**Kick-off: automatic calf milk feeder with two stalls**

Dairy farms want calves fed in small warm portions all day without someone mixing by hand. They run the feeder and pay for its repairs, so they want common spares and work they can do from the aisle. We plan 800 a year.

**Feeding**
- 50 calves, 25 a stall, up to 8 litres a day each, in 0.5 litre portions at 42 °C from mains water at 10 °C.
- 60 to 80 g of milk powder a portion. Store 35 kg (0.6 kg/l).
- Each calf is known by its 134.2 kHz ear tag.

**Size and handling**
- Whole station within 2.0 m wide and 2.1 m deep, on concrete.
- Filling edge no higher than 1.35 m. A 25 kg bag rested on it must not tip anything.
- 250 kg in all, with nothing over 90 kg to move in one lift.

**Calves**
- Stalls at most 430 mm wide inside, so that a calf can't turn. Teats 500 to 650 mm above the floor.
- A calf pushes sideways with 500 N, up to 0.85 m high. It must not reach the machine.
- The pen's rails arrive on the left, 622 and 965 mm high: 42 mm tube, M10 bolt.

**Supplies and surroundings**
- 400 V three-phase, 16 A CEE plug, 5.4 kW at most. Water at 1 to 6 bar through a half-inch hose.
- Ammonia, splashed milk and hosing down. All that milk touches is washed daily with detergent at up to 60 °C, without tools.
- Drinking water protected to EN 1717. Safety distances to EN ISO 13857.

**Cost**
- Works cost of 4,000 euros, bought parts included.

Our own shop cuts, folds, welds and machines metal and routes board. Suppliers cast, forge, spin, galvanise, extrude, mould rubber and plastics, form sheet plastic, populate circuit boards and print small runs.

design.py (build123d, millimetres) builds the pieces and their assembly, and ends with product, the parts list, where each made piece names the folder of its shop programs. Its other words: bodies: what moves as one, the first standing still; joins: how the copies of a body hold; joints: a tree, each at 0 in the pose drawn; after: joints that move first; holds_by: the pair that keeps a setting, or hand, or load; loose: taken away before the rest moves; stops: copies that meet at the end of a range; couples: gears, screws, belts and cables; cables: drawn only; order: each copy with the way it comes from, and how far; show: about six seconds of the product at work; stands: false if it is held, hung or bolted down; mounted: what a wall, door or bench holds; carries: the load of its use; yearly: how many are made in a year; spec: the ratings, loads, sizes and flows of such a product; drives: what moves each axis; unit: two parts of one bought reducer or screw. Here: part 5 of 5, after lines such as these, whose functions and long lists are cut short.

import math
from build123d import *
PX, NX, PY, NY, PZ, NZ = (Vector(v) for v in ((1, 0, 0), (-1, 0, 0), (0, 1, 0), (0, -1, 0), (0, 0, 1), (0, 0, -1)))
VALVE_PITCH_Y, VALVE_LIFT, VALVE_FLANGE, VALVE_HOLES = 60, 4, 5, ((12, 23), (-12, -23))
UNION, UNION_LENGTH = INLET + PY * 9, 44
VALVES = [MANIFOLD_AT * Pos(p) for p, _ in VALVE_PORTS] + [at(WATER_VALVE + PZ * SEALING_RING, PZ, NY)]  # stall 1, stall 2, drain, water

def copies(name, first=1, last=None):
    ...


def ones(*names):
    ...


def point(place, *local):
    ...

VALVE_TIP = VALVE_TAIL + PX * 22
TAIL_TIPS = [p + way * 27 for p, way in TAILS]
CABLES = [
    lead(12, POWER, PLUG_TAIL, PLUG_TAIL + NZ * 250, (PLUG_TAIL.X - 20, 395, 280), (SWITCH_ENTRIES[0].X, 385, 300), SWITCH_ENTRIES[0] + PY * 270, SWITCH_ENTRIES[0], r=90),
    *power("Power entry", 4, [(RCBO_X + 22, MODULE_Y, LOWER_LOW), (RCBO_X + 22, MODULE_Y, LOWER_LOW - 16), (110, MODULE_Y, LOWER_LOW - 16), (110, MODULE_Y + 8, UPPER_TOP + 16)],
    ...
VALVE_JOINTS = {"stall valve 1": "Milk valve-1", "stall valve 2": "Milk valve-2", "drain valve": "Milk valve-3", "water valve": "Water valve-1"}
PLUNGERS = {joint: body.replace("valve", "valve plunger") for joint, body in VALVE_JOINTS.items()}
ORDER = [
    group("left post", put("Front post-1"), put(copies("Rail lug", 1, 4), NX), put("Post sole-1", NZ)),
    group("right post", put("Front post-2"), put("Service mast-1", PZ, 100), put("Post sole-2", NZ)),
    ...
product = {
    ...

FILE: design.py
    "drives": [
        {"joint": "powder rotor", "by": ["Powder motor-1", "Powder motor shaft-1"], "rated": 17, "peak": 30, "speed": 160},  # 0.64 N m x 50 x 0.54
        {"joint": "mixer", "by": ["Mixer motor-1", "Mixer rotor-1"], "rated": 0.4, "peak": 0.8, "speed": 16800},
        {"joint": "milk pump", "by": ["Milk pump-1", "Pump impeller-1"], "rated": 0.2, "peak": 0.3, "speed": 16800},
        {"joint": "detergent pump", "by": ["Detergent pump-1", "Detergent pump rotor-1"], "rated": 0.15, "peak": 0.3, "speed": 1788},
        *({"joint": joint, "by": [body, PLUNGERS[joint]], "rated": 15, "peak": 20, "speed": 80} for joint, body in VALVE_JOINTS.items()),
    ],
    "cables": CABLES,
    "order": ORDER,
    "show": [
        {"move": {"curved door": 100, "lid": 260, "left latch": 90}, "seconds": 1},
        {"move": {"left door": 75, "water valve": VALVE_LIFT}, "seconds": 0.8},
        {"move": {"powder rotor": 240, "mixer": 1440, "water valve": 0}, "seconds": 1.6, "steady": True},
        {"move": {"mixer": 2880, "milk pump": 1440, "stall valve 1": VALVE_LIFT}, "seconds": 1, "steady": True},
        {"move": {"milk pump": 2880, "stall valve 1": 0, "stall valve 2": VALVE_LIFT}, "seconds": 0.6, "steady": True},
        {"move": {"milk pump": 4320, "detergent pump": 720, "stall valve 2": 0, "drain valve": VALVE_LIFT}, "seconds": 0.6, "steady": True},
        {"move": {"curved door": 0, "lid": 0, "left door": 0, "drain valve": 0}, "seconds": 1},
    ],
    "carries": [{"on": ["Hopper bowl-1"], "newtons": 345}],  # 35 kg of powder
    # Alcove and stalls are anchored to the concrete by their soles; the mixing unit stands on its four feet and is anchored by its floor brackets
    "mounted": copies("Post sole", 1, 4) + ones("Divider sole") + copies("Stall sole", 1, 4) + copies("Floor bracket", 1, 2),
    "stands": False,
    "spec": {
        "grams": 225000,  # 80 kg for the mixing unit, 30 for a stall; 85 for the alcove is an estimate
        "volts": 400, "watts": 5400, "use": "wet", "hot": {"Immersion heater-1": 90},
        "flows": [{"of": medium, "bar": bar, "in": list(inlet), "out": list(point(place, VALVE_TIP - PX * 2)), "open": {joint: VALVE_LIFT}, "shut": {joint: 0}, "bore": bore}
                  for joint, place, (medium, bar, inlet, bore) in zip(VALVE_JOINTS, VALVES, [("milk", 1, TAIL_TIPS[1] + PY * 2, 5)] * 3 + [("water", 6, UNION + PY * (UNION_LENGTH - 2), 2.5)])],
    },
}
